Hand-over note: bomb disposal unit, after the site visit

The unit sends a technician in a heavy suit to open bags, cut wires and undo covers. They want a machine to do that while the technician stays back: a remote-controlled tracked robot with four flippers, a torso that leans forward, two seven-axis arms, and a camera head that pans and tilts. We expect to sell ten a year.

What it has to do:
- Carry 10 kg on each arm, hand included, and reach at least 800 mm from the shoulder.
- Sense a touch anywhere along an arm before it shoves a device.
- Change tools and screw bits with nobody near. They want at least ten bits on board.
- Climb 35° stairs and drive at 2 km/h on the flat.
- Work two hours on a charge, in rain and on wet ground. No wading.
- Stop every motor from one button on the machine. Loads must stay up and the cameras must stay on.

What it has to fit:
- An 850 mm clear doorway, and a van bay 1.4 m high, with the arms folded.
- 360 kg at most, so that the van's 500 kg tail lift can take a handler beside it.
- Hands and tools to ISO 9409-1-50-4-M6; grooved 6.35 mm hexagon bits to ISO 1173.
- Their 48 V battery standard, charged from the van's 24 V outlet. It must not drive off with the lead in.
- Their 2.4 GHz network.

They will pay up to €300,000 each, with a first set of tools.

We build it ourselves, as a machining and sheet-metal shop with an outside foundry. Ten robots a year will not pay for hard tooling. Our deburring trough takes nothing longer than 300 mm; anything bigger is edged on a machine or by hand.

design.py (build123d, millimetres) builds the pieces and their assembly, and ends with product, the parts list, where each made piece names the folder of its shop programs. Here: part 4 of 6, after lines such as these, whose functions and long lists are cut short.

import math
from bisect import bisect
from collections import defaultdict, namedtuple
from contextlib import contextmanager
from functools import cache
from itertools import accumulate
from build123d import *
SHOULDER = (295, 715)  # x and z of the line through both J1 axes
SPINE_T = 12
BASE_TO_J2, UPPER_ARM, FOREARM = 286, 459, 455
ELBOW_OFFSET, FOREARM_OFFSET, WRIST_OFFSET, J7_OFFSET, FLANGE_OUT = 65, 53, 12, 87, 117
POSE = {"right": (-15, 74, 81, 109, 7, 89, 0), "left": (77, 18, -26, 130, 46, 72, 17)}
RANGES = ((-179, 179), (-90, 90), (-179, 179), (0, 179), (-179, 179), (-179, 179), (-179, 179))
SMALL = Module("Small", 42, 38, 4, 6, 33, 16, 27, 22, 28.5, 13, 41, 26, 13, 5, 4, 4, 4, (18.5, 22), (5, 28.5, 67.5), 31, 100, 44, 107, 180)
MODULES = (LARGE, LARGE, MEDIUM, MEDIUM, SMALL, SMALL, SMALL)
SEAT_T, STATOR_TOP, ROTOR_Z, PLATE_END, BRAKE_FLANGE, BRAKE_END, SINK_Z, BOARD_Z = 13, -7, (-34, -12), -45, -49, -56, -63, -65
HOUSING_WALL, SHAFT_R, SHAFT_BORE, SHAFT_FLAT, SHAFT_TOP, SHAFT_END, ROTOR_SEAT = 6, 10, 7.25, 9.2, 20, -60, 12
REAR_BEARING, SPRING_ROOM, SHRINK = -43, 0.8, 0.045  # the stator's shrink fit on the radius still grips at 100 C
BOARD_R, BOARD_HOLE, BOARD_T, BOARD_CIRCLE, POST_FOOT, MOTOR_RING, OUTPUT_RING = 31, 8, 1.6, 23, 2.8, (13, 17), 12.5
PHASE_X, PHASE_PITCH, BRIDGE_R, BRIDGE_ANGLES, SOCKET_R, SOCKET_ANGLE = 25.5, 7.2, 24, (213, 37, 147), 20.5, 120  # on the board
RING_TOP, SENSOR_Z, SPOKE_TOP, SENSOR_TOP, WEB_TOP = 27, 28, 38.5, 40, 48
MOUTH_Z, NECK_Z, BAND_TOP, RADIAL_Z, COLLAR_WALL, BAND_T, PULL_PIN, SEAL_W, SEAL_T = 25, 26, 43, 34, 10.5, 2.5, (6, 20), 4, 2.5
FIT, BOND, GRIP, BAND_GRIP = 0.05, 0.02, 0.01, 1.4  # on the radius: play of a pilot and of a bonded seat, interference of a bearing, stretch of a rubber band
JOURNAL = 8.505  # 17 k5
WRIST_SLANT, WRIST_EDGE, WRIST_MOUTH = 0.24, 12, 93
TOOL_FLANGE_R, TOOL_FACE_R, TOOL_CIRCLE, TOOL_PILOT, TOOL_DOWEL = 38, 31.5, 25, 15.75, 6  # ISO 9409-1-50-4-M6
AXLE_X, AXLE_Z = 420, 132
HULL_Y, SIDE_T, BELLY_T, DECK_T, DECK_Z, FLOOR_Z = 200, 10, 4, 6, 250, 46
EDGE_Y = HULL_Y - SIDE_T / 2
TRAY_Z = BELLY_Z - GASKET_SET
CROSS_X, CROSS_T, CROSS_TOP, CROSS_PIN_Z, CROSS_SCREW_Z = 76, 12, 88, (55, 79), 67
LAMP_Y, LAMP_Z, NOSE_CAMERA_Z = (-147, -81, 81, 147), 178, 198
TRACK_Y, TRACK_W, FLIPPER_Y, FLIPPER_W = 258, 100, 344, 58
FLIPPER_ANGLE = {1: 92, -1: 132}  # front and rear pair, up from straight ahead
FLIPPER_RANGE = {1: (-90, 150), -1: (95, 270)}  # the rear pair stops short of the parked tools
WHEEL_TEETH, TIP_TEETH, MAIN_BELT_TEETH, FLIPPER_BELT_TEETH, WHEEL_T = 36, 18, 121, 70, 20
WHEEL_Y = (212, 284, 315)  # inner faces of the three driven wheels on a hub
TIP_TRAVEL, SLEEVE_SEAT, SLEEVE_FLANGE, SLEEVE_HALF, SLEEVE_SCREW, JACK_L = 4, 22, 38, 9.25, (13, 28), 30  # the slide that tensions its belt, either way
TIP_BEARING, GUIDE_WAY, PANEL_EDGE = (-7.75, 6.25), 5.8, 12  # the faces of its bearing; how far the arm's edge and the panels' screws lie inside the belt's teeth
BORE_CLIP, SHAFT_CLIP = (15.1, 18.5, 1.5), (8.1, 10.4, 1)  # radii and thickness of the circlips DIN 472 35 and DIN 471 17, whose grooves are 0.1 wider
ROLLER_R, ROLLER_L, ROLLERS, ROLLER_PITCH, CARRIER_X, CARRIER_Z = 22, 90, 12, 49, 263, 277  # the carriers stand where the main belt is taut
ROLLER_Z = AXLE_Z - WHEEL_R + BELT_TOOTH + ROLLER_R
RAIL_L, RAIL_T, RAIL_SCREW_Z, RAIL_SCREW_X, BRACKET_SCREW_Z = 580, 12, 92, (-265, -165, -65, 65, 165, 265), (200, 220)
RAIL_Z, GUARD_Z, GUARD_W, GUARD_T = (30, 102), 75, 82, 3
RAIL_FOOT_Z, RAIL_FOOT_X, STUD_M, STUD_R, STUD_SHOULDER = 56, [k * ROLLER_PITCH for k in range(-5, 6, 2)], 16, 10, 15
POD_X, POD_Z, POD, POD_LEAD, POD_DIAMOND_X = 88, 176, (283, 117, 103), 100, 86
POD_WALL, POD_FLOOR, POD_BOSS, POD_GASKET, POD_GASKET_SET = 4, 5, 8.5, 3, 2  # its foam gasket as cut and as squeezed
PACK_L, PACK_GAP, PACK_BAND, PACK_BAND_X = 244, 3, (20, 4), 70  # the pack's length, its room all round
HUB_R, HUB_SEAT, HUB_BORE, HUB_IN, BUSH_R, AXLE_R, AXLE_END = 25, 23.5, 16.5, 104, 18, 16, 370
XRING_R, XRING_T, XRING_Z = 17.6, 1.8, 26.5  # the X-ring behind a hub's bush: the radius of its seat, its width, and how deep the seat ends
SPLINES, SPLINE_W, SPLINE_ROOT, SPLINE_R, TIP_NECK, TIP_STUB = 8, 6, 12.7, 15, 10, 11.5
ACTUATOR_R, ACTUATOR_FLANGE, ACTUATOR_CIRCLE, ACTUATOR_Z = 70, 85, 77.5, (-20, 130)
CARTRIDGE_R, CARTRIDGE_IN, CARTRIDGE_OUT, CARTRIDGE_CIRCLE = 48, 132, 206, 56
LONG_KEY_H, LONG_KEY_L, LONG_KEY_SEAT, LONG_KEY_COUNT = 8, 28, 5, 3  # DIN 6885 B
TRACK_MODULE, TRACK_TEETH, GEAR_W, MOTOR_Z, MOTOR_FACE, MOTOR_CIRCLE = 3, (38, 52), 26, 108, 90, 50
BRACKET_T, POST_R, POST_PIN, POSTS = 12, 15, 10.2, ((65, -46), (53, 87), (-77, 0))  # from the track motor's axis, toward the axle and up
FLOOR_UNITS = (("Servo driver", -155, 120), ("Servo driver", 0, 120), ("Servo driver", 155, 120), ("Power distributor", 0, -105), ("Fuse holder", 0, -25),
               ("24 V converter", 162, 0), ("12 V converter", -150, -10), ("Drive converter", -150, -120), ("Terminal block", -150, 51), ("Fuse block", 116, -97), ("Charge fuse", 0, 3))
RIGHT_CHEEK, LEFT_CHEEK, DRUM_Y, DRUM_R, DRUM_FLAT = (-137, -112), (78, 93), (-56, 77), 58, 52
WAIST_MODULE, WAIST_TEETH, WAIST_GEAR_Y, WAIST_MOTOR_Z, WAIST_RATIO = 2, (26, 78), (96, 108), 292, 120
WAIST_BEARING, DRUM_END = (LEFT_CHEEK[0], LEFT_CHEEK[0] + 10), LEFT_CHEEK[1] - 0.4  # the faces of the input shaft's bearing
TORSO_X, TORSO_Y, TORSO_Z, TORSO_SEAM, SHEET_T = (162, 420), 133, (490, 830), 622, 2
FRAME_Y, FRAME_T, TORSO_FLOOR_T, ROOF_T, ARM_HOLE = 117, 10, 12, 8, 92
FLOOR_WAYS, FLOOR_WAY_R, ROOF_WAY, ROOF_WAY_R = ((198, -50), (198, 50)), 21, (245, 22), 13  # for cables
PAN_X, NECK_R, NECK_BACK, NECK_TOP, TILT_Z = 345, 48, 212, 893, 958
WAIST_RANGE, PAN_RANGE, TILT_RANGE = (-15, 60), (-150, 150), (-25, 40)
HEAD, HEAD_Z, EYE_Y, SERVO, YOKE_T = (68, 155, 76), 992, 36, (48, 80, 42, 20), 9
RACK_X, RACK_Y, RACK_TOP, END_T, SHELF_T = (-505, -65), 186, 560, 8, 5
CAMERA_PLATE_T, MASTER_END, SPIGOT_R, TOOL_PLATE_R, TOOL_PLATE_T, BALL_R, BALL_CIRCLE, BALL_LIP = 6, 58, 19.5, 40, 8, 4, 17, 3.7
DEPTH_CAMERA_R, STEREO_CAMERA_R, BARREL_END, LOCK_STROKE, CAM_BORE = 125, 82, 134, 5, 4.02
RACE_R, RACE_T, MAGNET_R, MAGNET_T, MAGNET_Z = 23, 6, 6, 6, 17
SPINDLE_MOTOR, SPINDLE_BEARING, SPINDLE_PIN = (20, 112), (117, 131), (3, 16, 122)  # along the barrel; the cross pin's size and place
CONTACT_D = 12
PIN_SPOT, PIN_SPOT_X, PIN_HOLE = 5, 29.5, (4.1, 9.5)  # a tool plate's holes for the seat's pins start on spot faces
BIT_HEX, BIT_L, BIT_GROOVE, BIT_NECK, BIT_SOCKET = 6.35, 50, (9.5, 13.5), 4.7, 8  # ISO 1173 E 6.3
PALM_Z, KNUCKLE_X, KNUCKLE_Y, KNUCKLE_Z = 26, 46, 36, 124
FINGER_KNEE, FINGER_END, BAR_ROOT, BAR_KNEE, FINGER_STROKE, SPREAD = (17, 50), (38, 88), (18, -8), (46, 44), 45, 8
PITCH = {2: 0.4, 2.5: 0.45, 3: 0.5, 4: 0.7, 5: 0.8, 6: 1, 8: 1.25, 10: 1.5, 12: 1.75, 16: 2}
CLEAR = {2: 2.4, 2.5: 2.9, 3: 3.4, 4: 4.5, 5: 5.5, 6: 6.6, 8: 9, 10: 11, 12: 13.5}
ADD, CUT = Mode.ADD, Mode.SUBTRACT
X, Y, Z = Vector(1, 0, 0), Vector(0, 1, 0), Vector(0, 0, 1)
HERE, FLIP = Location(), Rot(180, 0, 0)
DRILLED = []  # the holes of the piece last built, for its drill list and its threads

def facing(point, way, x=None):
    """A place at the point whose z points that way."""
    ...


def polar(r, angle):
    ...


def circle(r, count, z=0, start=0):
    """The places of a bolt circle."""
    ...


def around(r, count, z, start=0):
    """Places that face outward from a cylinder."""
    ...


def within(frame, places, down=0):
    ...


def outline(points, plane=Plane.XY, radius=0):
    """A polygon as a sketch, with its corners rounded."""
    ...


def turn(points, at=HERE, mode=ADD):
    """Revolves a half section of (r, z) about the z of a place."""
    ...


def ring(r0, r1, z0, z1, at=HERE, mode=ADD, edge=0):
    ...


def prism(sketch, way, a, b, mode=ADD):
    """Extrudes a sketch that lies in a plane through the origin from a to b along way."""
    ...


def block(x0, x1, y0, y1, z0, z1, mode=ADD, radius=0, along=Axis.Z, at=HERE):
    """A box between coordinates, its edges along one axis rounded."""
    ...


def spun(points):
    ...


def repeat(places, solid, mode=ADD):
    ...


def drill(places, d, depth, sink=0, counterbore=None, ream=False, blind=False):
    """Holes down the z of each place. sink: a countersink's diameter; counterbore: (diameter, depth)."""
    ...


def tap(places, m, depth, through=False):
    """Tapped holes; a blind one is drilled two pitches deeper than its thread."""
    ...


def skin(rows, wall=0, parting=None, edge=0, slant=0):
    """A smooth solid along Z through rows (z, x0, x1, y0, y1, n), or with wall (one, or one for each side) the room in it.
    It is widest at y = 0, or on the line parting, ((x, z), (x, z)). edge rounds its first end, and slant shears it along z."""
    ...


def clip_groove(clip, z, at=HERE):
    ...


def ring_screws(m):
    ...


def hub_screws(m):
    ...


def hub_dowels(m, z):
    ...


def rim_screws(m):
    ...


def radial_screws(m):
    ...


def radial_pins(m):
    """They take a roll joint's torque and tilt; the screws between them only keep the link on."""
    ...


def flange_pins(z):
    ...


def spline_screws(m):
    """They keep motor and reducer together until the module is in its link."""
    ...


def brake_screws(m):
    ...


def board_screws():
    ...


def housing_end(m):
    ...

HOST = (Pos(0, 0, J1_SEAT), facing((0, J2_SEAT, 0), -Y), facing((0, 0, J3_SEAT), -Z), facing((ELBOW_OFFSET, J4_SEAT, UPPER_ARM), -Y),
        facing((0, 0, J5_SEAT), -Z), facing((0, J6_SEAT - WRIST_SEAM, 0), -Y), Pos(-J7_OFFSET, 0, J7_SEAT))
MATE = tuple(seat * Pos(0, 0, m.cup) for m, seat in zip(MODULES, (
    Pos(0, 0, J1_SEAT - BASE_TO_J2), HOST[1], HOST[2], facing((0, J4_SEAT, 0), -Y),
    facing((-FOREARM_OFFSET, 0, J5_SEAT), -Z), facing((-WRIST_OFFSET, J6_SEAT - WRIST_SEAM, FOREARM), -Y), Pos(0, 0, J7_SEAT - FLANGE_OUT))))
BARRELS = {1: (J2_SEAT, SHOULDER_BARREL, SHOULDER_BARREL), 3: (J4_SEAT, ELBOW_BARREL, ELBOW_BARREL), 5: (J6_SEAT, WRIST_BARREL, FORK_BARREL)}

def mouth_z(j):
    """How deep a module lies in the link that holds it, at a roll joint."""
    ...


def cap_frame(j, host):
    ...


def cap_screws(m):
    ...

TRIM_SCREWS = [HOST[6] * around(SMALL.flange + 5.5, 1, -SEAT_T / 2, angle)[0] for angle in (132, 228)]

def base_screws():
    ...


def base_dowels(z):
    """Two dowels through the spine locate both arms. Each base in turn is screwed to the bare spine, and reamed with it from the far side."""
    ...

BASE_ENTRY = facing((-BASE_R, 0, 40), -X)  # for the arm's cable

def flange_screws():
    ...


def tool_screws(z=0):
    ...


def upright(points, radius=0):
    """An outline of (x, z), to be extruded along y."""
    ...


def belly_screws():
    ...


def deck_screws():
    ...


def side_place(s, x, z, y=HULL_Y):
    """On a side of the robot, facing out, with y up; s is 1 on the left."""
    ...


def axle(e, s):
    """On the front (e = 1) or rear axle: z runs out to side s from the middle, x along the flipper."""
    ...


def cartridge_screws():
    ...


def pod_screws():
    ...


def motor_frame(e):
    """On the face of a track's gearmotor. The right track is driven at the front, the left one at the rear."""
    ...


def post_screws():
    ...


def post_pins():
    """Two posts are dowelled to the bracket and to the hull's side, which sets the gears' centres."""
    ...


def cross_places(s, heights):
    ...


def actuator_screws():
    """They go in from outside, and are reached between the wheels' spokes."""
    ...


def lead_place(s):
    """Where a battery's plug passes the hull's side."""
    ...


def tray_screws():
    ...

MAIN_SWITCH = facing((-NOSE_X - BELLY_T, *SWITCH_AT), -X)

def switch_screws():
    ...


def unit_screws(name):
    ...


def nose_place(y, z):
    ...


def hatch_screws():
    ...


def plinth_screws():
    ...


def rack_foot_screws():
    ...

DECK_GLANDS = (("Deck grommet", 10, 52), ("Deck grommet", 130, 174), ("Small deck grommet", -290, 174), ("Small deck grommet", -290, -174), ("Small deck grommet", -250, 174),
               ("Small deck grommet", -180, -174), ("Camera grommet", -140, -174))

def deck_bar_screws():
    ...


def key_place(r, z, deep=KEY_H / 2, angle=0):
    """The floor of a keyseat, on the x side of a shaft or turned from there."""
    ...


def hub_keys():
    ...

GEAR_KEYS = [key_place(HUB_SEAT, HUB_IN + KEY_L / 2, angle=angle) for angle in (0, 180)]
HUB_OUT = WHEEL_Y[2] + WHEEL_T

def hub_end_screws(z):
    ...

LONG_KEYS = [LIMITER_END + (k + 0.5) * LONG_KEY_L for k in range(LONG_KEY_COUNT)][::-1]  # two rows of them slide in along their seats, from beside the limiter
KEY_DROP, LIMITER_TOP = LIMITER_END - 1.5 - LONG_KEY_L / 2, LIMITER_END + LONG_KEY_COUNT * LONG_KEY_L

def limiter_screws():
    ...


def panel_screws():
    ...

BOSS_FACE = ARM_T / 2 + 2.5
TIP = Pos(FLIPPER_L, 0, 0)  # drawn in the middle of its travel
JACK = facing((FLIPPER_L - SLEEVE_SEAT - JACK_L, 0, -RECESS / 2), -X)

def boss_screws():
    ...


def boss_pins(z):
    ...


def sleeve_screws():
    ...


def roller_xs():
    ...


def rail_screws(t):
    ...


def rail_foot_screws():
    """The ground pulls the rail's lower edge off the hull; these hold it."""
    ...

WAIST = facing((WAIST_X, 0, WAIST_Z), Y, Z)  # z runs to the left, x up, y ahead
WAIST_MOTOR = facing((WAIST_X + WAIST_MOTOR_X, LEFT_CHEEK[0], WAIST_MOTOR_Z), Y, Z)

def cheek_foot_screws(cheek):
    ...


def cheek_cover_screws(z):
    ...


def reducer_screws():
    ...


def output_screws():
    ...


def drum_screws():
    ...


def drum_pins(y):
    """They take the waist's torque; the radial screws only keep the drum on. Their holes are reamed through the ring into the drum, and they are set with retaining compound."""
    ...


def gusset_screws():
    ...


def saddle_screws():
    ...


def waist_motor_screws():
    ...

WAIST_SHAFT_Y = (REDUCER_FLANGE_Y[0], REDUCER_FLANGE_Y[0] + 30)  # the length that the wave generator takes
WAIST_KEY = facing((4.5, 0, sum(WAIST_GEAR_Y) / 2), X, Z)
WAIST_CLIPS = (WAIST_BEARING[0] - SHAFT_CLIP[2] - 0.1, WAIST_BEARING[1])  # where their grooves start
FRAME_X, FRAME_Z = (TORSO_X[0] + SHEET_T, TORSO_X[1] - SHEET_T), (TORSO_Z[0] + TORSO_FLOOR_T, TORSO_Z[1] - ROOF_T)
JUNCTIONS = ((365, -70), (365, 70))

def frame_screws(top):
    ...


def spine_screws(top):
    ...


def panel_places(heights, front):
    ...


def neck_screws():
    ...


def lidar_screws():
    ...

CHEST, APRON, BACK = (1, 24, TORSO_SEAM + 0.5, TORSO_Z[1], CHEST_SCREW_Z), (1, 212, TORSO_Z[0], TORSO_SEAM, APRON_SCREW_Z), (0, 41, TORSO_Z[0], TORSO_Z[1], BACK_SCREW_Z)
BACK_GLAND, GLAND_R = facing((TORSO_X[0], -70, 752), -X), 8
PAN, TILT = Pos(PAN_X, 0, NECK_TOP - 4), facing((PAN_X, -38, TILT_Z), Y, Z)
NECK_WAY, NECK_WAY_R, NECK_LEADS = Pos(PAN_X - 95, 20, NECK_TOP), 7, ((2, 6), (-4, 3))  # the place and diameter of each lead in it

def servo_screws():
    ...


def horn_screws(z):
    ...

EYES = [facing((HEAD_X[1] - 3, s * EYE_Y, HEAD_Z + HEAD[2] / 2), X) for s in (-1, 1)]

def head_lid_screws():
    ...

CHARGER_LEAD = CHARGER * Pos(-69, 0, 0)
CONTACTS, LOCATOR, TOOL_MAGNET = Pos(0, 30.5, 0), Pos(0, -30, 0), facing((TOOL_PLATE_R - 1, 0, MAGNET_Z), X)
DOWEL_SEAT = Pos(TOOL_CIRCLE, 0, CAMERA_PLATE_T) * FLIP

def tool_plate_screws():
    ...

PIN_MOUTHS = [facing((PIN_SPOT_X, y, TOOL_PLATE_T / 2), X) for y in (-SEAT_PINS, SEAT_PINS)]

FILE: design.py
def make_tool_plate():
    """z runs from the changer's face toward the tool; the seat's pins come from +x."""
    with BuildPart() as part:
        turn([(SPIGOT_R + FIT, 0, 0.8), (TOOL_PLATE_R, 0, 0.5), (TOOL_PLATE_R, TOOL_PLATE_T, 0.5), (RACE_R + FIT, TOOL_PLATE_T, 0.3), (RACE_R + FIT, TOOL_PLATE_T - RACE_T), (SPIGOT_R + FIT, TOOL_PLATE_T - RACE_T)])
        drill([p * FLIP for p in tool_plate_screws()], CLEAR[4], TOOL_PLATE_T, sink=9)
        drill([CONTACTS * FLIP], CONTACT_D + 0.1, TOOL_PLATE_T)
        for at in PIN_MOUTHS:
            ring(0, PIN_SPOT / 2, 0, TOOL_PLATE_R - PIN_SPOT_X, at, CUT)
        drill(PIN_MOUTHS, *PIN_HOLE, blind=True)
        drill([LOCATOR * FLIP], TOOL_DOWEL + 0.2, TOOL_PLATE_T)
    return part.part


def make_lock_race():
    """The hard ring whose bevel the balls bear on."""
    bore = SPIGOT_R + 0.1
    with BuildPart() as part:
        turn([(bore, TOOL_PLATE_T - RACE_T, 0.3), (RACE_R, TOOL_PLATE_T - RACE_T, 0.3), (RACE_R, TOOL_PLATE_T), (bore, TOOL_PLATE_T, 1.2)])
    return part.part


def tool_neck():
    tap([Pos(0, 0, TOOL_PLATE_T) * p * FLIP for p in tool_plate_screws()], 4, 9)
    drill([CONTACTS * Pos(0, 0, TOOL_PLATE_T) * FLIP], 8, 12, blind=True)
    drill([TOOL_MAGNET], 2 * MAGNET_R + 0.1, MAGNET_T - 1, blind=True)


FLUTES, FLUTE_D, FLUTE_CIRCLE, FLUTE_Z = 8, 20, 42, 50


def spindle_screws():
    return circle(14, 4, SPINDLE_BEARING[0], 45)


def make_driver_barrel():
    """The spindle's bearing lies between its web and a circlip, and takes feed and side forces past the gearhead."""
    t, web, (seat, lip) = TOOL_PLATE_T, SPINDLE_MOTOR[1], SPINDLE_BEARING
    with BuildPart() as part:
        turn([(27, t, 0.5), (39, t, 0.5), (39, 44, 0.5), (34, 44), (34, 92, 1), (28, 92), (28, BARREL_END, 1), (17.5 - GRIP, BARREL_END, 0.3), (17.5 - GRIP, seat), (11.05, seat, 1), (11.05, web),
              (22, web), (22, 36), (27, 36)])
        clip_groove(BORE_CLIP, lip)
        repeat(circle(FLUTE_CIRCLE, FLUTES, 0, 22.5), spun([(0, FLUTE_Z), (FLUTE_D / 2, FLUTE_Z), (FLUTE_D / 2, BARREL_END), (0, BARREL_END)]), CUT)
        drill(spindle_screws(), CLEAR[3], seat - web, counterbore=(6.5, 2))
        tool_neck()
    return part.part


def make_spindle_motor():
    back, face = SPINDLE_MOTOR
    with BuildPart() as part:
        turn([(0, back), (18, back, 1), (18, face), (11, face), (11, face + 3), (4.05, face + 3), (4.05, face - 14), (0, face - 14)])
        tap(within(HERE, spindle_screws(), SPINDLE_BEARING[0] - face), 3, 9)
    return part.part


CROSS_PIN = facing((0, SPINDLE_PIN[1] / 2, SPINDLE_PIN[2]), Y)


def make_spindle_shaft():
    with BuildPart() as part:
        ring(0, 4, SPINDLE_MOTOR[1] - 13.95, SPINDLE_PIN[2] + 5)
        drill([CROSS_PIN], SPINDLE_PIN[0], SPINDLE_PIN[1])
    return part.part


def make_spindle():
    """The motor's cross pin slides in its slot, and so passes on nothing but torque."""
    (z0, z1), top, (d, _, pin) = SPINDLE_BEARING, BARREL_END + 1, SPINDLE_PIN
    with BuildPart() as part:
        turn([(0, z0 + 0.5), (JOURNAL, z0 + 0.5, 0.5), (JOURNAL, z1), (10.5, z1), (10.5, top, 0.3), (4, top), (4, top + 19, 0.5), (0, top + 19)])
        drill([Pos(0, 0, z0 + 0.5) * FLIP], 8.2, pin + 5.5 - z0, blind=True)
        block(-d / 2 - 0.02, d / 2 + 0.02, -10, 10, z0, pin + d, CUT)
        block(3, 5, -4, 4, top + 4, top + 19, CUT)
    return part.part


NOSE_SCREWS = ((19, BARREL_END + 12), (15, BARREL_END + 40))  # on the flats of the spindle and of the bit holder
NOSE_NECK = (12, BARREL_END + 45, BARREL_END + 50)


def make_driver_nose():
    z = BARREL_END + 1
    with BuildPart() as part:
        turn([(4.02, z, 0.3), (19, z, 0.5), (19, z + 24, 1), (15, z + 24), (15, z + 54, 1), (4.02, z + 54, 0.3)])
        ring(NOSE_NECK[0], 15, *NOSE_NECK[1:], mode=CUT)
        for r, z in NOSE_SCREWS:
            tap([facing((r, 0, z), X)], 5, r - 2, through=True)
    return part.part


def make_set_screw():
    with BuildPart() as part:
        turn([(0, 0), (2.5, 0, 0.4), (2.5, -10, 0.6), (0, -10)])
        extrude(outline([polar(1.44, 60 * k) for k in range(6)]), 3, dir=-Z, mode=CUT)
    return part.part


def hexagon(flats):
    return outline([polar(flats / math.sqrt(3), 60 * k) for k in range(6)])


HOLDER_Z = BARREL_END + 55


def make_bit_holder():
    with BuildPart() as part:
        turn([(0, -25), (4, -25, 0.5), (4, 0), (6.5, 0), (6.5, BIT_SOCKET, 1), (0, BIT_SOCKET)])
        block(3, 5, -4, 4, -18, -8, CUT)
        prism(hexagon(BIT_HEX + 0.1), Z, 0, BIT_SOCKET, CUT)
    return part.part


def make_bit():
    with BuildPart() as part:
        prism(hexagon(BIT_HEX), Z, 0, 30)
        ring(BIT_NECK / 2, BIT_HEX, *BIT_GROOVE, mode=CUT)
        turn([(0, 30), (2.5, 30), (2.5, BIT_L - 6), (0.6, BIT_L), (0, BIT_L)])
    return part.part


def adapter_screws():
    return [Pos(x, 0, 22) * FLIP for x in (-14, 14)]


def make_tool_adapter():
    with BuildPart() as part:
        turn([(27, TOOL_PLATE_T, 0.5), (39, TOOL_PLATE_T, 0.5), (39, 30, 1), (5, 30), (5, 22), (27, 22)])
        drill(adapter_screws(), CLEAR[4], 8)
        tool_neck()
    return part.part


def make_spare_tool(r, length, jaw, spread):
    """A bought electric cutter or gripper, with its jaws as parked."""
    with BuildPart() as part:
        turn([(0, 30), (r, 30, 1), (r, 30 + length, 6), (0, 30 + length)])
        z = 24 + length
        for s in (-1, 1):
            prism(outline([(s * 5, z), (s * 17, z), (s * (spread + 10), z + jaw * 0.45), (s * (spread / 2 + 4), z + jaw), (s * (spread / 2 + 0.5), z + jaw), (s * spread, z + jaw * 0.45)], Plane.YZ), X, -6, 6)
        tap(within(HERE, adapter_screws(), 8), 4, 10)
    return part.part


def coupling_screws():
    return around(TOOL_PLATE_R + 1, 3, PALM_Z - 7, 0)


def make_coupling():
    with BuildPart() as part:
        turn([(TOOL_PILOT, CAMERA_PLATE_T, 0.5), (TOOL_PLATE_R + 1, CAMERA_PLATE_T, 0.5), (TOOL_PLATE_R + 1, PALM_Z, 0.5), (33 + FIT, PALM_Z, 0.5), (33 + FIT, 12), (TOOL_PILOT, 12)])
        drill(tool_screws(12), CLEAR[6], 6)
        drill([DOWEL_SEAT], TOOL_DOWEL + 0.1, 6)
        drill(coupling_screws(), CLEAR[4], 9, sink=9)
    return part.part


def finger_frames():
    """At each finger's root: x outward, y along its hinge."""
    return [Pos(0, KNUCKLE_X, KNUCKLE_Z) * Rot(0, 0, 90)] + [Pos(x, -KNUCKLE_X, KNUCKLE_Z) * Rot(0, 0, -90) for x in (-KNUCKLE_Y, KNUCKLE_Y)]


def make_palm():
    with BuildPart() as part:
        for z, x, y, r in ((PALM_Z, 84, 84, 41), (PALM_Z + 14, 88, 90, 38), (PALM_Z + 46, 118, 128, 22)):
            with BuildSketch(Plane.XY.offset(z)):
                RectangleRounded(x, y, r)
        loft()
        prism(outline([(-59, -64, 14), (59, -64, 14), (59, 64, 26), (-59, 64, 26)]), Z, PALM_Z + 46, PALM_Z + 76)
        prism(outline([(-55, -58, 10), (55, -58, 10), (55, 58, 24), (-55, 58, 24)]), Z, PALM_Z + 76, KNUCKLE_Z + 4)
        block(-48, 48, -28, 28, KNUCKLE_Z, KNUCKLE_Z + 9, radius=4)
        ring(0, 33, 12.1, PALM_Z)
        repeat(tool_screws(12), spun([(0, 0), (5.5, 0), (5.5, 7), (0, 7)]), CUT)
        ring(0, 7, 0, 18, facing((0, 52, PALM_Z + 34), Y))  # its socket
        for k, at in enumerate(finger_frames()):
            block(-16, 40, -13.05 - 3.5 * bool(k), 13.05 + 3.5 * bool(k), -26, 20, CUT, at=at)
        block(-KNUCKLE_Y, KNUCKLE_Y, 9.5 - KNUCKLE_X, 16.5 - KNUCKLE_X, KNUCKLE_Z - 22, KNUCKLE_Z + 3.5, CUT)  # room for the spread arms
        tap(within(HERE, coupling_screws(), 8), 4, 10)
    return part.part


def hinge_pin(at, half, r=2, mode=ADD):
    ring(0, r, -half, half, facing((at[0], 0, at[1]), Y), mode)


def bar(points, width):
    """A link's side, with round ends, through points (x, z)."""
    with BuildSketch(Plane.XZ) as face:
        for a, b in zip(points, points[1:]):
            SlotCenterPoint(((a[0] + b[0]) / 2, (a[1] + b[1]) / 2), b, width)
    return face.sketch


BAR_END = tuple(a + b for a, b in zip(FINGER_END, BAR_ROOT))
SPREAD_AT = (-13, -8)


def make_knuckle():
    with BuildPart() as part:
        block(-15.95, 24, -13, 13, -22, 4, radius=3, along=Axis.X)
        block(-13, 25, -10.05, 10.05, -17, 20, CUT)
        for at in ((0, 0), BAR_ROOT):
            hinge_pin(at, 13, 2.05, CUT)
    return part.part


def make_spread_arm(way):
    """In the palm, a pin on one of the paired knuckles runs in a slot on the other, so that one motor spreads both."""
    x, z = SPREAD_AT
    with BuildPart() as part:
        block(x, x + way * 2.9, way * 13, way * (KNUCKLE_Y + 7), z - 5, z + 5, at=Pos(0.05 * (way > 0), 0, 0))
        if way > 0:
            ring(0, 2, -2.9, 1, facing((x, KNUCKLE_Y, z), X))
        else:
            block(x - 3, x, -KNUCKLE_Y - 5.5, 5.5 - KNUCKLE_Y, z - 2.05, z + 2.05, CUT, 2, Axis.X)
    return part.part


def make_finger():
    """The first two phalanges, which move as one while nothing touches them."""
    line = [(0, 0), FINGER_KNEE, FINGER_END]
    with BuildPart() as part:
        for y in (-10, 7):
            prism(bar(line, 12), Y, y, y + 3)
            prism(bar([FINGER_KNEE, (BAR_KNEE[0] - 5, BAR_KNEE[1])], 6), Y, y, y + 3)
        for pad in (((3, 9), (14, 41)), ((20, 55), (26, 66))):
            prism(bar(pad, 11), Y, -8, 8)
        for at, half in zip(line, (13, 11, 11)):
            hinge_pin(at, half)
    return part.part


def make_finger_bar():
    """With the finger it makes a parallelogram, which keeps the fingertip's pad upright."""
    with BuildPart() as part:
        prism(bar([BAR_ROOT, BAR_KNEE, BAR_END], 7), Y, -3, 3)
        for at, half in ((BAR_ROOT, 13), (BAR_KNEE, 5), (BAR_END, 7)):
            hinge_pin(at, half)
    return part.part


def make_fingertip():
    (x, z), (u, v) = FINGER_END, BAR_END
    with BuildPart() as part:
        prism(bar([FINGER_END, BAR_END], 10), Y, -6.95, 6.95)
        prism(upright([(x - 5, z), (u + 4, v + 2), (x + 14, z + 9), (x - 5, z + 9)]), Y, -6.95, 6.95)
        prism(upright([(x - 8, z + 8), (x + 14, z + 8), (x + 2, z + 36), (x - 8, z + 36)], 1), Y, -10, 10)
        block(x + 8, u + 8, -3.05, 3.05, v - 8, v + 5, CUT)
        for at in (FINGER_END, BAR_END):
            hinge_pin(at, 7, 2.05, CUT)
    return part.part


def make_strap(rows, parting, z0, z1):
    with BuildPart() as part:
        add(skin(rows, -1.4, parting) & Solid.make_box(400, 400, z1 - z0, Plane((-200, -200, z0))))
        add(skin(rows, -0.05, parting), mode=CUT)
    return part.part


# ---------------------------------------------------------------- the assembly line
PLACES, BODIES, JOINS, JOINTS, LOOPS, COUPLES, DRIVES, CABLES, THREADS = defaultdict(list), defaultdict(list), [], [], [], [], [], [], {}
STEPS = [[]]


def xyz(v):
    return [round(c, 4) + 0 for c in v]


def spot(frame, *point):
    return xyz((frame * Pos(*point)).position)


def heading(frame, way):
    return xyz((Location((0, 0, 0), frame.orientation) * Pos(Vector(way))).position)


def copy_of(piece, body, at):
    PLACES[piece].append(at)
    BODIES[body].append(f"{piece}-{len(PLACES[piece])}")
    return BODIES[body][-1]


def step(names, way, travel, **more):
    STEPS[-1].append({"put": names, **({"from": xyz(way), "travel": travel} if STEPS[-1] and not more else more)})


def put(piece, body, at=HERE, way=Z, travel=40, **joins):
    """Puts one copy in, from that way of its own frame, and joins it: glue=, press= and so on name the partner.
    On round metal seats the glue is retaining compound, which lets go when warmed."""
    name = copy_of(piece, body, at)
    step([name], heading(at, way), travel)
    JOINS.extend([name, other, how] for how, other in joins.items())
    return name


def put_unit(parts, at, way=Z, travel=40):
    """The parts of one bought unit, (piece, body) each, go in together."""
    names = [copy_of(piece, body, at) for piece, body in parts]
    step(names, heading(at, way), travel)
    return names


def put_each(piece, body, places, travel=40):
    """Copies that don't touch, each along its own z."""
    names, ways = [copy_of(piece, body, at) for at in places], [tuple(heading(at, Z)) for at in places]
    for way in dict.fromkeys(ways):
        step([n for n, w in zip(names, ways) if w == way], way, travel)
    return names


def screws(size, body, places, sunk=0):
    """Every screw that goes into metal is set with medium threadlocker."""
    return put_each(size, body, places, float(size.rpartition("x")[2]) + sunk + 6)


def wind_on(piece, body, at, how="opened", **joins):
    name = copy_of(piece, body, at)
    step([name], None, 0, in_place=how)
    JOINS.extend([name, other, kind] for kind, other in joins.items())
    return name


@contextmanager
def group(name, way, travel):
    """What is put inside is built aside, and then goes in as one."""
    STEPS.append([])
    yield
    steps = STEPS.pop()
    STEPS[-1].append({"group": name, "steps": steps})
    STEPS[-1].append({"put": ["@" + name], **({"from": xyz(way), "travel": travel} if any("put" in s for s in STEPS[-1]) else {})})


def hinge(name, on, moves, at, way=Z, span=None, **more):
    JOINTS.append({"name": name, "type": "hinge", "on": on, "moves": moves, "at": spot(at, 0, 0, 0), "axis": heading(at, way), **({"range": list(span)} if span else {}), **more})


def drive(joint, by, rated, peak, speed, brake=True, **more):
    DRIVES.append({"joint": joint, "by": list(by), "rated": rated, "peak": peak, "speed": speed, "brake": brake, **more})


def cable(d, marks, finish="black rubber"):
    """marks are (body, frame, x, y, z), with a direction behind where the cable must run true; elsewhere it curves from mark to mark."""
    points = [Vector(spot(frame, *v[:3])) for _, frame, *v in marks]
    through = []
    for k, (body, frame, *v) in enumerate(marks):
        before, after = points[k] - points[max(k - 1, 0)], points[min(k + 1, len(points) - 1)] - points[k]
        way = Vector(heading(frame, v[3:])) if v[3:] else before * (after.length ** 2 + 1e-6) + after * (before.length ** 2 + 1e-6)
        through.append([body, xyz(points[k]), xyz(way.normalized())])
    CABLES.append({"d": d, "finish": finish, "through": through})


def bearing(name, inner, outer, at, way=Z, travel=30):
    return put_unit([(f"Bearing {name} inner ring", inner), (f"Bearing {name} outer ring", outer)], at, way, travel)


def clip(piece, body, at, seat, way=Z, travel=20):
    return put(piece, body, at, way, travel, snap=seat)


def pressed(*pairs):
    JOINS.extend([a, b, "press"] for a, b in pairs)


def meshed(gear, pinion, teeth):
    """The pinion's place, turned so that its teeth lie in the gear's gaps."""
    to_gear, to_pinion = (math.degrees(math.atan2(p.Y, p.X)) for p in ((pinion.inverse() * gear).position, (gear.inverse() * pinion).position))
    return pinion * Rot(0, 0, to_gear + (180 + to_pinion * teeth[1]) / teeth[0])


def copies(piece, make, *sizes):
    """Builds a piece once, and gives all its copies in their places."""
    DRILLED.clear()
    part = make(*sizes)
    THREADS[piece] = [{"male": False, "d": h.tap, "pitch": PITCH[h.tap], "from": spot(h.at, 0, 0, 0), "to": spot(h.at, 0, 0, -h.tap_depth)} for h in DRILLED if h.tap]
    return [Compound(part.wrapped.Moved(at.wrapped)) for at in PLACES[piece]]


def link_frames(side):
    way = 1 if side == "left" else -1
    frames = [facing((SHOULDER[0], way * SPINE_T / 2, SHOULDER[1]), way * Y, Z)]
    shifts = ((0, 0, BASE_TO_J2), (0, 0, 0), (0, 0, 0), (ELBOW_OFFSET, 0, UPPER_ARM), (-FOREARM_OFFSET, 0, 0), (-WRIST_OFFSET, 0, FOREARM), (-J7_OFFSET, 0, FLANGE_OUT))
    for j, (shift, angle) in enumerate(zip(shifts, POSE[side])):
        frames.append(frames[-1] * Pos(*shift) * (Rot(0, angle, 0) if j % 2 else Rot(0, 0, angle)))
    return frames


LINKS = ("base", "shoulder", "turret", "upper arm", "elbow", "forearm", "wrist", "flange")
HOSTS = (0, 1, 3, 3, 5, 6, 6)  # the link that holds each joint's module


def link_body(side, k):
    return f"{side} {LINKS[k]}" if k else "torso"


def module_frames(side, j):
    """The bodies and frames of a module's fixed and output sides."""
    frames, host = link_frames(side), HOSTS[j]
    mate = 2 * j + 1 - host
    return link_body(side, host), frames[host] * HOST[j], link_body(side, mate), frames[mate] * MATE[j]


def fit_module(side, j, link):
    m, name = MODULES[j], f"{side} J{j + 1}"
    host, at, mate, out = module_frames(side, j)
    rotor = name + " rotor"
    with group(name + " module", heading(at, Z), 140):
        housing = put(f"{m.name} motor housing", host, at)
        stator = put(f"{m.name} stator", host, at, -Z, 35, press=housing)  # into the bare, hot housing; bearing and seal follow once it is cold
        front = bearing(6804, rotor, host, at * Pos(0, 0, -7), -Z, 45)
        with group(rotor, heading(at, -Z), 60):  # a tube through the seal's empty seat backs the bearing's inner ring
            shaft = put("Motor shaft", rotor, at)
            magnets = put(f"{m.name} rotor", rotor, at, -Z, 55, glue=shaft)
        put("Shaft seal", host, at * Pos(0, 0, 1), Z, SHAFT_TOP + 5, press=housing)  # a fitting sleeve takes its lip over the shaft's flat
        with group(name + " end plate", heading(at, -Z), 30):
            plate = put(f"{m.name} end plate", host, at)
            put("Preload spring", host, at * up(REAR_BEARING - SPRING_ROOM), Z, 12)
            rear = bearing(6804, rotor, host, at * up(REAR_BEARING), Z, 12)
            put("Lead sleeve", host, at * Pos(m.lead, 0, housing_end(m) - 9), -Z, 14, glue=plate)
        _, disc = put_unit([(f"{m.name} brake", host), (f"{m.name} brake disc", rotor)], at, -Z, 20)
        screws("Cap screw M3x20" if m is SMALL else "Cap screw M3x12", host, within(at, brake_screws(m)))
        put("Motor encoder ring", rotor, at, -Z, 10, glue=shaft)
        spline, flex, wave = copy_of(f"{m.name} circular spline", host, at), copy_of(f"{m.name} flexspline", mate, out), copy_of(f"{m.name} wave generator", rotor, at)
        with group(name + " reducer", heading(at, Z), 100):
            step([spline, flex, wave], Z, 0)
            tube = put("Cable tube", mate, out * up(-m.cup), -Z, 35, glue=flex)
        screws("Countersunk screw M3x12", host, within(at, spline_screws(m)))
        carrier = put("Board carrier", host, at, -Z, 20)
        JOINS.extend([pad, carrier, "glue"] for pad in put_each("Gap pad", host, [at * up(SINK_Z) * FLIP * Rot(0, 0, angle) for angle in BRIDGE_ANGLES], 10))
        board = put("Driver board", host, at * up(BOARD_Z) * FLIP, Z, 12)
        put("Tube bush", host, at * up(BOARD_Z - BOARD_T - 0.4), -Z, 12, glue=board)  # it steadies the tube's end, and is centred by it
        screws("Cap screw M2.5x16", host, within(at, board_screws()))
        put("Output encoder ring", mate, out * up(-m.cup), -Z, 8, glue=tube)
    screws(f"Cap screw M{m.screw}x25", host, within(at, ring_screws(m)), m.cup)
    dowels = put_each(f"{m.name} dowel", mate, within(out, hub_dowels(m, SENSOR_Z - 6)), 10)
    pressed(*((pin, flex) for pin in dowels))
    sensor = put(f"{m.name} torque sensor", mate, out, Z, 25)
    JOINS.extend([pin, sensor, "glue"] for pin in dowels)
    put("Cable guide", mate, out * Pos(0, 0, SENSOR_Z + 2), Z, 14, glue=sensor)
    screws(f"Cap screw M{m.hub_bolt}x16", mate, within(out, hub_screws(m), 6.5))
    put(f"{m.name} gauge ring", mate, out, Z, 8, glue=sensor)
    JOINS.extend([[front[0], shaft, "press"], [front[1], housing, "press"], [rear[0], shaft, "press"], [wave, shaft, "glue"], [disc, shaft, "glue"]])
    frame = link_frames(side)[j + 1]
    axis = heading(frame, Y if j % 2 else Z)
    hinge(name, link_body(side, j), link_body(side, j + 1), facing(spot(at, 0, 0, 20), axis), span=[v - POSE[side][j] for v in RANGES[j]])
    hinge(rotor, host, rotor, facing(spot(at, 0, 0, -20), axis))
    COUPLES.append({"follows": rotor, "drive": name, "ratio": -m.ratio if HOSTS[j] == j else m.ratio, "between": [wave, flex], "unit": True})
    drive(name, (stator, magnets), m.rated, m.peak, m.speed)
    seal = BARRELS[j][0] - 0.5 if j in BARRELS else mouth_z(j)
    put("Rim seal" if j == 6 else f"{m.name} face seal", host, at * up(seal), Z, 45, glue=link)
    lay_module_leads(m, host, at, mate, out)
    return sensor


def close_cap(body, frame, j, host):
    m, at = MODULES[j], frame * cap_frame(j, host)
    put(f"{m.name} cap gasket", body, at, Z, 12)
    put(f"{m.name} cap", body, at, Z, 12)
    put(f"{m.name} cap ring", body, at, Z, 12)
    screws("Button screw M3x8", body, within(at, cap_screws(m)))


def join_roll(side, j, sensor, casting, band):
    _, _, mate, out = module_frames(side, j)
    pressed(*((pin, sensor) for pin in put_each("Pull dowel", mate, within(out, radial_pins(MODULES[j]), 0.4), 25)))
    screws("Countersunk screw M5x20", mate, within(out, radial_screws(MODULES[j])))
    wind_on(band, mate, out * Pos(0, 0, NECK_Z), press=casting)  # stretched over the screws' heads


def join_bend(side, j):
    _, _, mate, out = module_frames(side, j)
    screws(f"Cap screw M{MODULES[j].bolt}x20", mate, within(out, rim_screws(MODULES[j])))


def build_arm(side):
    f, b = link_frames(side), [link_body(side, k) for k in range(8)]
    with group(f"{side} base", heading(f[0], Z), 150):
        base = put("Arm base", b[0], f[0])
        put("Cable sleeve", b[0], f[0] * BASE_ENTRY * Pos(0, 0, -7.5), Z, 12, press=base)
        sensor = fit_module(side, 0, base)
    screws("Cap screw M8x25", b[0], within(f[0], base_screws()))
    with group(b[1], heading(f[1], Z), 40):
        shoulder = put("Shoulder", b[1], f[1])
        fit_module(side, 1, shoulder)
    join_roll(side, 0, sensor, shoulder, "J1 seal band")
    turret = put("Turret", b[2], f[2], -Y, 150)
    join_bend(side, 1)
    with group(b[3], heading(f[3], Z), 40):
        upper_arm = put("Upper arm", b[3], f[3])
        sensor = fit_module(side, 2, upper_arm)  # like J5's, it goes in with its onward leads plugged, and these are drawn out through the barrel
        fit_module(side, 3, upper_arm)
        put("Upper arm cover", b[3], f[3], X, 75, glue=upper_arm)
    join_roll(side, 2, sensor, turret, "J3 seal band")
    elbow = put("Elbow", b[4], f[4], -Y, 120)
    join_bend(side, 3)
    with group(b[5], heading(f[5], Z), 40):
        forearm = put("Forearm", b[5], f[5])
        sensor = fit_module(side, 4, forearm)
        put("Forearm cover", b[5], f[5], X, 75, glue=forearm)
    join_roll(side, 4, sensor, elbow, "J5 seal band")
    with group(b[6], heading(f[6], Y), 50):
        wrist = put("Wrist", b[6], f[6])
        fit_module(side, 5, wrist)
        sensor = fit_module(side, 6, wrist)
        pressed(*((pin, sensor) for pin in put_each("Small dowel", b[7], within(f[7] * MATE[6], flange_pins(SENSOR_TOP - 6)), 10)))
        flange = put("Tool flange", b[7], f[7], Z, 20)
        screws("Cap screw M5x20", b[7], within(f[7], flange_screws()))
        put("Flange dowel", b[7], f[7] * Pos(TOOL_CIRCLE, 0, -8), Z, 12, press=flange)
        with group(b[6] + " hood", heading(f[6], Vector(-1, 0, -0.6).normalized()), 70):
            trim = put("Wrist trim", b[6], f[6])
            put("Wrist hood", b[6], f[6], Vector(-1, 0, -0.6).normalized(), 60, glue=trim)
        JOINS.append([trim, wrist, "glue"])  # its edge is bedded all round in silicone sealant, which is cut for service
        screws("Button screw M3x8", b[6], within(f[6], TRIM_SCREWS))
        wind_on("J7 seal band", b[6], f[6] * Pos(-J7_OFFSET, 0, WRIST_MOUTH - 19), glue=wrist)
    join_bend(side, 5)
    if side == "right":
        put("Wrist pad", b[6], f[6], Y, 20, glue=wrist)
    for k, j, host in ((1, 1, True), (2, 1, False), (3, 3, True), (4, 3, False), (5, 5, False), (6, 5, True)):
        close_cap(b[k], f[k], j, host)
    for k, strap, casting in ((3, "Upper arm strap", upper_arm), (5, "Forearm strap", forearm), (5, "Wrist strap", forearm)):
        wind_on(strap, b[k], f[k], "wound", tie=casting)  # the tape also goes round the outer cables


SIDES, ENDS = {-1: "right", 1: "left"}, {1: "front", -1: "rear"}
TYRES = []


def up(z):
    return Pos(0, 0, z)


def hub_name(e, s):
    """The right track is driven by its front hub, the left one by its rear hub."""
    return f"{SIDES[s]} track" if e == -s else f"{SIDES[s]} idle hub"

def fit_track_motor(e):
    at, name = motor_frame(e), f"{SIDES[-e]} track motor"
    turned = meshed(axle(e, -e), at, TRACK_TEETH)
    with group(name, Vector(-e, 0, 2).normalized(), 220):
        bracket = put("Motor bracket", "hull", at)
        case, shaft = copy_of("Track motor", "hull", at), copy_of("Track motor shaft", name, turned)
        step([case, shaft], heading(at, -Z), 45)
        screws("Countersunk screw M6x25", "hull", within(at, circle(MOTOR_CIRCLE, 4, BRACKET_T, 45)))
        pinion = put("Track pinion", name, turned * up(HUB_IN - MOTOR_FACE), Z, 30, glue=shaft)
        posts = put_each("Motor post", "hull", [at * Pos(x, y, BRACKET_T) for x, y in POSTS], 10)
        for pin, post in zip(put_each("Pull dowel", "hull", [at * Pos(x, y, 0) * FLIP for x, y in post_pins()], 25), posts[1:]):
            pressed((pin, post), (pin, bracket))
    pressed(*zip(put_each("Pull dowel", "hull", [at * Pos(x, y, HULL_Y - MOTOR_FACE) for x, y in post_pins()], 25), posts[1:]))
    screws("Cap screw M10x110", "hull", within(at, post_screws()))
    hinge(name, "hull", name, facing(spot(at, 0, 0, -10), Y))
    drive(hub_name(e, -e), (case, shaft), 156, 250, 329)
    return pinion


def fit_cartridge(e, s):
    at, name, fixed = axle(e, s), hub_name(e, s), side_place(s, e * AXLE_X, AXLE_Z, 0)
    with group(f"{name} cartridge", -s * Y, 25):
        cartridge = put("Cartridge", "hull", fixed)
        inner = bearing(6010, name, "hull", at * up(CARTRIDGE_IN), -Z, 20)
        outer = bearing(6010, name, "hull", at * up(CARTRIDGE_OUT - 16), Z, 20)
    screws("Cap screw M6x20", "hull", within(fixed, cartridge_screws()))
    hub = put("Hub", name, at, Z, 110)
    pressed((inner[0], hub), (outer[0], hub), (inner[1], cartridge), (outer[1], cartridge))
    return hub


def fit_inner_end(e, s, hub):
    at, name = axle(e, s), hub_name(e, s)
    put("Gear shim", name, at * up(CARTRIDGE_IN - 2), -Z, 32)
    if e == -s:
        pinion = fit_track_motor(e)
        for seat in within(at, GEAR_KEYS):
            step([copy_of("Key", name, seat)], None, 0, path=[heading(seat, 8 * Z), heading(at, -30 * Z), [0, 0, 220]])
        gear = put("Track gear", name, at * up(HUB_IN), -Z, 60, glue=hub)
        COUPLES.append({"follows": name + " motor", "drive": name, "ratio": -TRACK_TEETH[1] / TRACK_TEETH[0], "between": [pinion, gear]})
    else:
        put("Hub collar", name, at * up(HUB_IN), -Z, 30, glue=hub)
    put("Gear keeper", name, at * up(HUB_IN) * FLIP, Z, 10)
    screws("Countersunk screw M3x10", name, within(at * up(HUB_IN) * FLIP, hub_end_screws(3)))


def fit_wheel(e, s, k):
    at, name, y = axle(e, s), hub_name(e, s), WHEEL_Y[k]
    put("Key", name, at * hub_keys()[k], Z, 10)
    wheel = put("Track wheel", name, at * up(y), Z, AXLE_END - y)
    if k < 2:
        put(("Long spacer", "Short spacer")[k], name, at * up(y + WHEEL_T), Z, AXLE_END - y)
    return wheel


def fit_outer_wheels(e, s):
    at, name = axle(e, s), hub_name(e, s)
    wheels = [fit_wheel(e, s, k) for k in (1, 2)]
    hub = next(piece for piece in BODIES[name] if piece.startswith("Hub-"))
    put("Axle X-ring", name, at * up(HUB_OUT - XRING_Z), Z, 64, press=hub)  # after the shaft, whose keyseats would cut it
    put("Axle bush", name, at * up(HUB_OUT), Z, 62)
    screws("Countersunk screw M3x10", name, within(at * up(HUB_OUT), hub_end_screws(2.8)))
    hinge(name, "hull", name, facing(spot(at, 0, 0, HULL_Y), Y))
    return wheels[-1]


def fit_roller(name, at):
    put_unit([("Roller stud", "hull"), ("Roller", name)], at, Z, 100)
    hinge(name, "hull", name, facing(spot(at, 0, 0, ROLLER_L / 2), Y))


def fit_track(s):
    side, face, turned = SIDES[s], HULL_Y + RAIL_T, Rot(0, 0, 90 - 90 * s)
    wheels = {e: fit_wheel(e, s, 0) for e in ENDS}
    put("Roller rail", "hull", turned, Y, 20)
    screws("Countersunk screw M8x25", "hull", within(turned, rail_foot_screws()))
    with group(f"{side} guard", s * Y, 20):
        guard = put("Roller guard", "hull", turned)
        JOINS.extend([rib, guard, "weld"] for rib in put_each("Guard rib", "hull", [turned * Pos(x, 0, 0) for x in RAIL_FOOT_X], 30))
    put("Guard frame", "hull", turned, Y, 90)
    screws("Cap screw M6x30", "hull", within(turned, rail_screws(2 * GUARD_T)))
    for k, x in enumerate(roller_xs()):
        fit_roller(f"{side} roller {k + 1}", side_place(s, x, ROLLER_Z, face))
    for e, end in ENDS.items():
        put("Carrier bracket", "hull", side_place(s, e * CARRIER_X, CARRIER_Z), Z, 20)
        screws("Cap screw M8x20", "hull", [side_place(s, e * CARRIER_X, z, face) for z in BRACKET_SCREW_Z])
        fit_roller(f"{side} {end} carrier", side_place(s, e * CARRIER_X, CARRIER_Z, face))
    pod = side_place(s, POD_X, POD_Z, HULL_Y + POD_GASKET_SET)
    with group(f"{side} battery", s * Y, 120):
        box = put("Battery pod", "hull", pod)
        put("Pod gasket", "hull", pod * up(-POD_GASKET_SET), -Z, 10, glue=box)
        put_each("Compression limiter", "hull", within(pod, pod_screws()), POD[2] + 10)
        with group(f"{side} pack", -s * Y, 110):
            pack = put("Battery", "hull", pod * turned)
            for x in (-PACK_BAND_X, PACK_BAND_X):
                wind_on("Pack band", "hull", pod * Pos(x, 0, 0), "wound", glue=pack)
    screws("Cap screw M5x16", "hull", within(pod, pod_screws(), -1), POD[2])
    # A belt runs round and bears on the floor; it is slid on sideways before the outer wheels, with the carriers lowered
    belt = wind_on("Main belt", "hull", facing((0, s * TRACK_Y, 0), -Y, X), "wound")
    TYRES.extend([hub_name(e, s), wheels[e]] for e in ENDS)
    COUPLES.append({"follows": hub_name(s, s), "drive": hub_name(-s, s), "between": [wheels[s], wheels[-s]], "belt": belt})


def fit_flipper_motor(e):
    name, at, fixed = f"{ENDS[e]} flippers", axle(e, e), side_place(e, e * AXLE_X, AXLE_Z, 0)
    with group(f"{name} drive", Z, 210):
        case, output = copy_of("Flipper motor", "hull", fixed), copy_of("Flipper motor output", name, at)
        step([case, output], Z, 0)
        put_unit([("Limiter drum", name), ("Limiter hub", name)], at, -Z, 40)
        screws("Cap screw M8x16", name, within(at, limiter_screws()))
    STEPS[-1][-1] = {"put": STEPS[-1][-1]["put"], "path": [heading(at, (HUB_IN - 4 - ACTUATOR_Z[1]) * Z), [0, 0, 210]]}
    screws("Cap screw M8x110", "hull", within(fixed, actuator_screws()))
    drive(name, (case, output), 586, 840, 30)


def fit_flipper_shaft(e):
    name, at = f"{ENDS[e]} flippers", axle(e, e)
    shaft = put("Flipper shaft", name, at, Z, 2 * AXLE_END)
    for angle in (0, 180):
        for z in LONG_KEYS:
            seat = at * key_place(AXLE_R, z, LONG_KEY_SEAT, angle)
            key = copy_of("Long key", name, seat)
            step([key], None, 0, path=[heading(at, (KEY_DROP - z) * Z), heading(seat, 12 * Z), *([[-25 * e, 0, 0], [0, 0, 200]] if angle else [])])
            JOINS.append([key, shaft, "glue"])
    hinge(name, "hull", name, Pos(e * AXLE_X, 0, AXLE_Z), -Y, [v - FLIPPER_ANGLE[e] for v in FLIPPER_RANGE[e]])


def fit_tip_wheel(body, at):
    wheel = put("Tip wheel", body, at * up(TIP_NECK), Z, 25)
    screws("Countersunk screw M6x20", body, [at * up(TIP_NECK + WHEEL_T)])
    return wheel


def fit_panel(body, at):
    put("Flipper panel", body, at, Z, 25)
    screws("Cap screw M5x16", body, within(at, panel_screws(), 9), 9)


def fit_flipper(e, s, wheel):
    body, at, name = f"{ENDS[e]} flippers", axle(e, s) * up(FLIPPER_Y), f"{ENDS[e]} {SIDES[s]}"
    tip, idler, end = f"{name} tip", f"{name} outer wheel", at * TIP
    with group(f"{name} flipper", s * Y, 55):
        arm = put("Flipper arm", body, at)
        boss = put("Flipper boss", body, at, Z, 15)
        pressed(*((pin, arm) for pin in put_each("Boss dowel", body, within(at, boss_pins(BOSS_FACE - 14.2)), 20)))
        screws("Countersunk screw M6x16", body, within(at, boss_screws()))
        screws(f"Cap screw M5x{JACK_L}", body, [at * JACK])
        with group(f"{name} tip sleeve", heading(at, Z), 20):
            sleeve = put("Tip sleeve", body, end)
            rings = bearing(3003, tip, body, end * up(TIP_BEARING[0]), Z, 20)
            clip("Bore circlip", body, end * up(TIP_BEARING[1]), sleeve)
        screws("Button screw M5x12", body, within(end, sleeve_screws()))  # the key reaches them between the spokes
        spindle = put("Tip axle", tip, end, -Z, 32)
        put("Tip spacer", tip, end * up(TIP_BEARING[1]), Z, 18)
        fit_panel(body, at * FLIP)
        tips = [fit_tip_wheel(tip, end * FLIP)]
    belt = wind_on("Flipper belt", body, at, "wound")  # slid on sideways, before the two outer wheels
    tips.append(fit_tip_wheel(tip, end))
    with group(idler, s * Y, 30):
        outer = put("Idler wheel", idler, at * up(FLIPPER_W / 2 - WHEEL_T))
        for y in (AXLE_END - 14, AXLE_END - 7):
            races = bearing(6809, body, idler, axle(e, s) * up(y), Z, 20)
            pressed((races[0], boss), (races[1], outer))
    put("Hub cap", body, axle(e, s) * up(AXLE_END), Z, 15)
    screws("Countersunk screw M10x25", body, [axle(e, s) * up(AXLE_END + 9)])
    fit_panel(body, at)  # it covers the jack screw, once the belt is taut
    pressed((rings[0], spindle), (rings[1], sleeve))
    hinge(tip, body, tip, facing(end.position, Y))
    hinge(idler, body, idler, facing(spot(at, 0, 0, 18), Y))
    COUPLES.append({"follows": tip, "drive": hub_name(e, s), "between": [tips[0], wheel], "belt": belt})
    COUPLES.append({"follows": idler, "drive": tip, "between": [outer, tips[1]], "belt": belt})


def fit_unit(name, x, y, z, body="hull", way=Z):
    put(name, body, Pos(x, y, z), way, 120)
    screws("Button screw M4x8", body, within(Pos(x, y, z), unit_screws(name)))


def build_chassis():
    belly, hubs = put("Belly", "hull"), {}
    for s in SIDES:
        with group(f"{SIDES[s]} side", s * Y, 110):
            put(f"{SIDES[s].title()} hull side", "hull", Pos(0, (s - 1) * EDGE_Y, 0))
            put("Battery plug", "hull", lead_place(s), Z, 22)
            put("Plug nut", "hull", lead_place(s) * up(-SIDE_T) * FLIP, Z, 12)
            hubs.update({(e, s): fit_cartridge(e, s) for e in ENDS})
            put("Actuator mount", "hull", side_place(s, s * AXLE_X, AXLE_Z, 0), -Z, 95)
    for e in (-1, 1):
        member = put("Cross member", "hull", Pos(e * CROSS_X, 0, 0), Z, 220)
        pins = [side_place(s, e * CROSS_X, z) for s in SIDES for z in CROSS_PIN_Z]
        pressed(*((pin, member) for pin in put_each("Pull dowel", "hull", pins, 25)))
    screws("Countersunk screw M6x25", "hull", [p for s in SIDES for p in cross_places(s, [CROSS_SCREW_Z])])
    screws("Button screw M5x16", "hull", belly_screws())
    for y in LAMP_Y:
        JOINS.append([put_unit([("Lamp", "hull"), ("Lamp lens", "hull")], nose_place(y, LAMP_Z), Z, 30)[0], belly, "glue"])  # bedded in sealant
    put("Nose camera", "hull", nose_place(0, NOSE_CAMERA_Z), Z, 30, glue=belly)
    for e in ENDS:
        for s in SIDES:
            fit_inner_end(e, s, hubs[e, s])
        fit_flipper_motor(e)
    for e in ENDS:
        fit_flipper_shaft(e)
    put("Main switch", "hull", MAIN_SWITCH, Z, 50)
    screws("Button screw M4x8", "hull", within(MAIN_SWITCH, switch_screws()))
    with group("tray", -Z, 80):
        tray = put("Tray", "hull")
        put("Tray gasket", "hull", up(TRAY_Z), Z, 10, glue=tray)
        for unit in FLOOR_UNITS:
            fit_unit(*unit, TRAY_Z)
    screws("Countersunk screw M4x12", "hull", tray_screws())
    with group("deck", Z, 20):
        deck = put("Deck", "hull")
        _, back = (put(end, "hull", HERE, Z, 20) for end in ("Rack front", "Rack back"))
        put("Cable bush", "hull", CHARGER_LEAD * up(-END_T), Z, 12, glue=back)
        put("Deck bar", "hull", HERE, -Z, 10)
        screws("Button screw M4x12", "hull", rack_foot_screws() + deck_bar_screws())
        for grommet, x, y in DECK_GLANDS:
            put(grommet, "hull", Pos(x, y, DECK_Z), Z, 12, snap=deck)
    screws("Button screw M5x16", "hull", deck_screws())
    put("Hatch gasket", "hull", up(DECK_Z), Z, 10, glue=deck)
    put("Hatch", "hull", HERE, Z, 10)
    screws("Button screw M4x10", "hull", hatch_screws())


def build_waist():
    turned, gear_at = meshed(WAIST, WAIST_MOTOR, WAIST_TEETH), WAIST * up(WAIST_GEAR_Y[0])
    with group("waist", Z, 20):
        put("Right cheek", "hull", WAIST)
        with group("waist reducer", -Y, 110):
            _, output, wave = put_unit([("Waist reducer case", "hull"), ("Waist reducer output", "torso"), ("Waist wave generator", "waist shaft")], WAIST)
            spigot = put("Waist ring", "torso", WAIST, Z, 10)
            pressed(*((pin, spigot) for pin in put_each("Drum dowel", "torso", within(WAIST, drum_pins(DRUM_Y[0] - 9.5)), 30)))
            screws("Cap screw M10x25", "torso", within(WAIST, output_screws()), 30)
        screws("Cap screw M8x25", "hull", within(WAIST, reducer_screws()))
        drum = put("Waist drum", "torso", WAIST, Z, 25)
        screws("Countersunk screw M6x20", "torso", within(WAIST, drum_screws()))
        with group("waist shaft", Y, 240):
            shaft = put("Waist shaft", "waist shaft", WAIST)
            clip("Shaft circlip", "waist shaft", WAIST * up(WAIST_CLIPS[0] + 0.1), shaft, Z, 35)
            small = bearing(6003, "waist shaft", "torso", WAIST * up(WAIST_BEARING[0]), Z, 35)
            clip("Shaft circlip", "waist shaft", WAIST * up(WAIST_CLIPS[1]), shaft, Z, 25)
        clip("Bore circlip", "torso", WAIST * up(WAIST_BEARING[1]), drum, Z, 25)
        large = bearing(6814, "torso", "hull", WAIST * up(LEFT_CHEEK[0]), Z, 35)
        with group("left cheek", Y, 40):
            cheek = put("Left cheek", "hull", WAIST)
            gearhead, _, pin = copy_of("Waist gearhead", "hull", WAIST_MOTOR), copy_of("Waist motor", "hull", WAIST_MOTOR), copy_of("Waist motor shaft", "waist motor", turned)
            step([gearhead, _, pin], -Y, 35)
            screws("Countersunk screw M5x25", "hull", within(WAIST_MOTOR, waist_motor_screws()))
            pinion = put("Waist pinion", "waist motor", turned * up(WAIST_GEAR_Y[0] - LEFT_CHEEK[0]), Z, 15, glue=pin)
        put("Small key", "waist shaft", WAIST * WAIST_KEY, Z, 8)
        gear = put("Waist gear", "waist shaft", gear_at, Z, 15, glue=shaft)
        put("Plinth", "hull", HERE, -Z, 20)
        screws("Countersunk screw M8x25", "hull", cheek_foot_screws(RIGHT_CHEEK) + cheek_foot_screws(LEFT_CHEEK))
        put("Gusset", "hull", HERE, X, 15)
        screws("Button screw M5x16", "hull", gusset_screws())
        for cover, y, way in (("Cheek cover", RIGHT_CHEEK[0], -1), ("Gear cover", LEFT_CHEEK[1], 1)):
            put(cover, "hull", WAIST * up(y), way * Z, 25)
            screws("Cap screw M4x12", "hull", [WAIST * p * (HERE if way > 0 else FLIP) for p in cheek_cover_screws(y + 4 * way)], 16)
    screws("Button screw M6x16", "hull", plinth_screws())
    pressed((small[0], shaft), (small[1], drum), (large[0], drum), (large[1], cheek))
    JOINS.append([wave, shaft, "glue"])
    hinge("waist", "hull", "torso", WAIST, Z, WAIST_RANGE)
    hinge("waist shaft", "hull", "waist shaft", WAIST * up(WAIST_SHAFT_Y[0] + 8))
    hinge("waist motor", "hull", "waist motor", WAIST_MOTOR * up(-10))
    COUPLES.append({"follows": "waist shaft", "drive": "waist", "ratio": -WAIST_RATIO, "between": [wave, output], "unit": True})
    COUPLES.append({"follows": "waist motor", "drive": "waist shaft", "ratio": -WAIST_TEETH[1] / WAIST_TEETH[0], "between": [pinion, gear]})
    drive("waist", (gearhead, pin), 586, 802, 17)


def build_torso():
    put("Saddle", "torso", HERE, Z, 20)
    with group("torso frame", Z, 20):
        spine = put("Spine", "torso")
        pressed(*((pin, spine) for pin in put_each("Base dowel", "torso", within(link_frames("left")[0], base_dowels(-SPINE_T - 10)), 30)))
        put_unit([("Lidar", "torso"), ("Lidar window", "torso")], HERE, X, 100)
        screws("Button screw M4x12", "torso", lidar_screws())
        floor = put("Torso floor", "torso", HERE, -Z, 20)
        for at in FLOOR_WAYS:
            put("Floor grommet", "torso", Pos(*at, FRAME_Z[0]), Z, 18, snap=floor)
        for at in JUNCTIONS:
            fit_unit("Junction box", *at, FRAME_Z[0], "torso", X)
        for s in SIDES:
            side = put("Torso side", "torso", Pos(0, (s - 1) * FRAME_Y, 0), s * Y, 20)
            put("Arm grommet", "torso", side_place(s, *SHOULDER, FRAME_Y + FRAME_T / 2), Z, 16, snap=side)
        screws("Countersunk screw M5x20", "torso", frame_screws(False))
        screws("Countersunk screw M6x25", "torso", spine_screws(False))
    screws("Cap screw M8x80", "torso", saddle_screws())
    roof = put("Torso roof", "torso", HERE, Z, 20)
    put("Roof grommet", "torso", Pos(*ROOF_WAY, TORSO_Z[1]), Z, 14, snap=roof)
    screws("Cap screw M5x16", "torso", frame_screws(True))
    screws("Button screw M6x20", "torso", spine_screws(True))
    for piece, (front, wing, _, _, heights) in (("Chest panel", CHEST), ("Apron panel", APRON), ("Back panel", BACK)):
        with group(piece.lower(), X if front else -X, wing + 10):
            put(piece, "torso")
            if not front:
                put("Cable gland", "torso", BACK_GLAND, Z, 12)
                put("Gland nut", "torso", BACK_GLAND * up(-SHEET_T) * FLIP, Z, 10)
        screws("Button screw M4x10", "torso", panel_places(heights, front))


def fit_servo(name, on, moves, at, span):
    case, horn = put_unit([("Servo", on), ("Servo horn", moves)], at, -Z, 65)
    screws("Button screw M3x10", on, within(at, servo_screws()))
    hinge(name, on, moves, at * up(-6), Z, span)
    drive(name, (case, horn), 2, 8, 180, False)


def build_head():
    with group("neck", Z, 20):
        neck = put("Neck", "torso")
        put("Neck grommet", "torso", NECK_WAY, Z, 10, snap=neck)
        fit_servo("head pan", "torso", "yoke", PAN, PAN_RANGE)
    screws("Cap screw M4x10", "torso", neck_screws(), NECK_TOP - TORSO_Z[1])
    put("Yoke", "yoke", HERE, Z, 20)
    screws("Button screw M3x16", "yoke", within(PAN, horn_screws(YOKE_T)))
    fit_servo("head tilt", "yoke", "head", TILT, TILT_RANGE)
    head = put("Head", "head", HERE, Z, 60)
    screws("Button screw M3x10", "head", within(TILT, horn_screws(5)))
    put("Tilt pin", "head", facing((PAN_X, 20, TILT_Z), Y), Z, 24, glue=head)
    for at in EYES:
        put("USB camera", "head", at, -Z, 85, glue=head)
    pressed(*((insert, head) for insert in put_each("Insert", "head", within(HERE, head_lid_screws(), 3), 10)))  # knurled, and melted in hot
    put("Head lid", "head", HERE, -X, 15)
    screws("Button screw M3x8", "head", head_lid_screws())
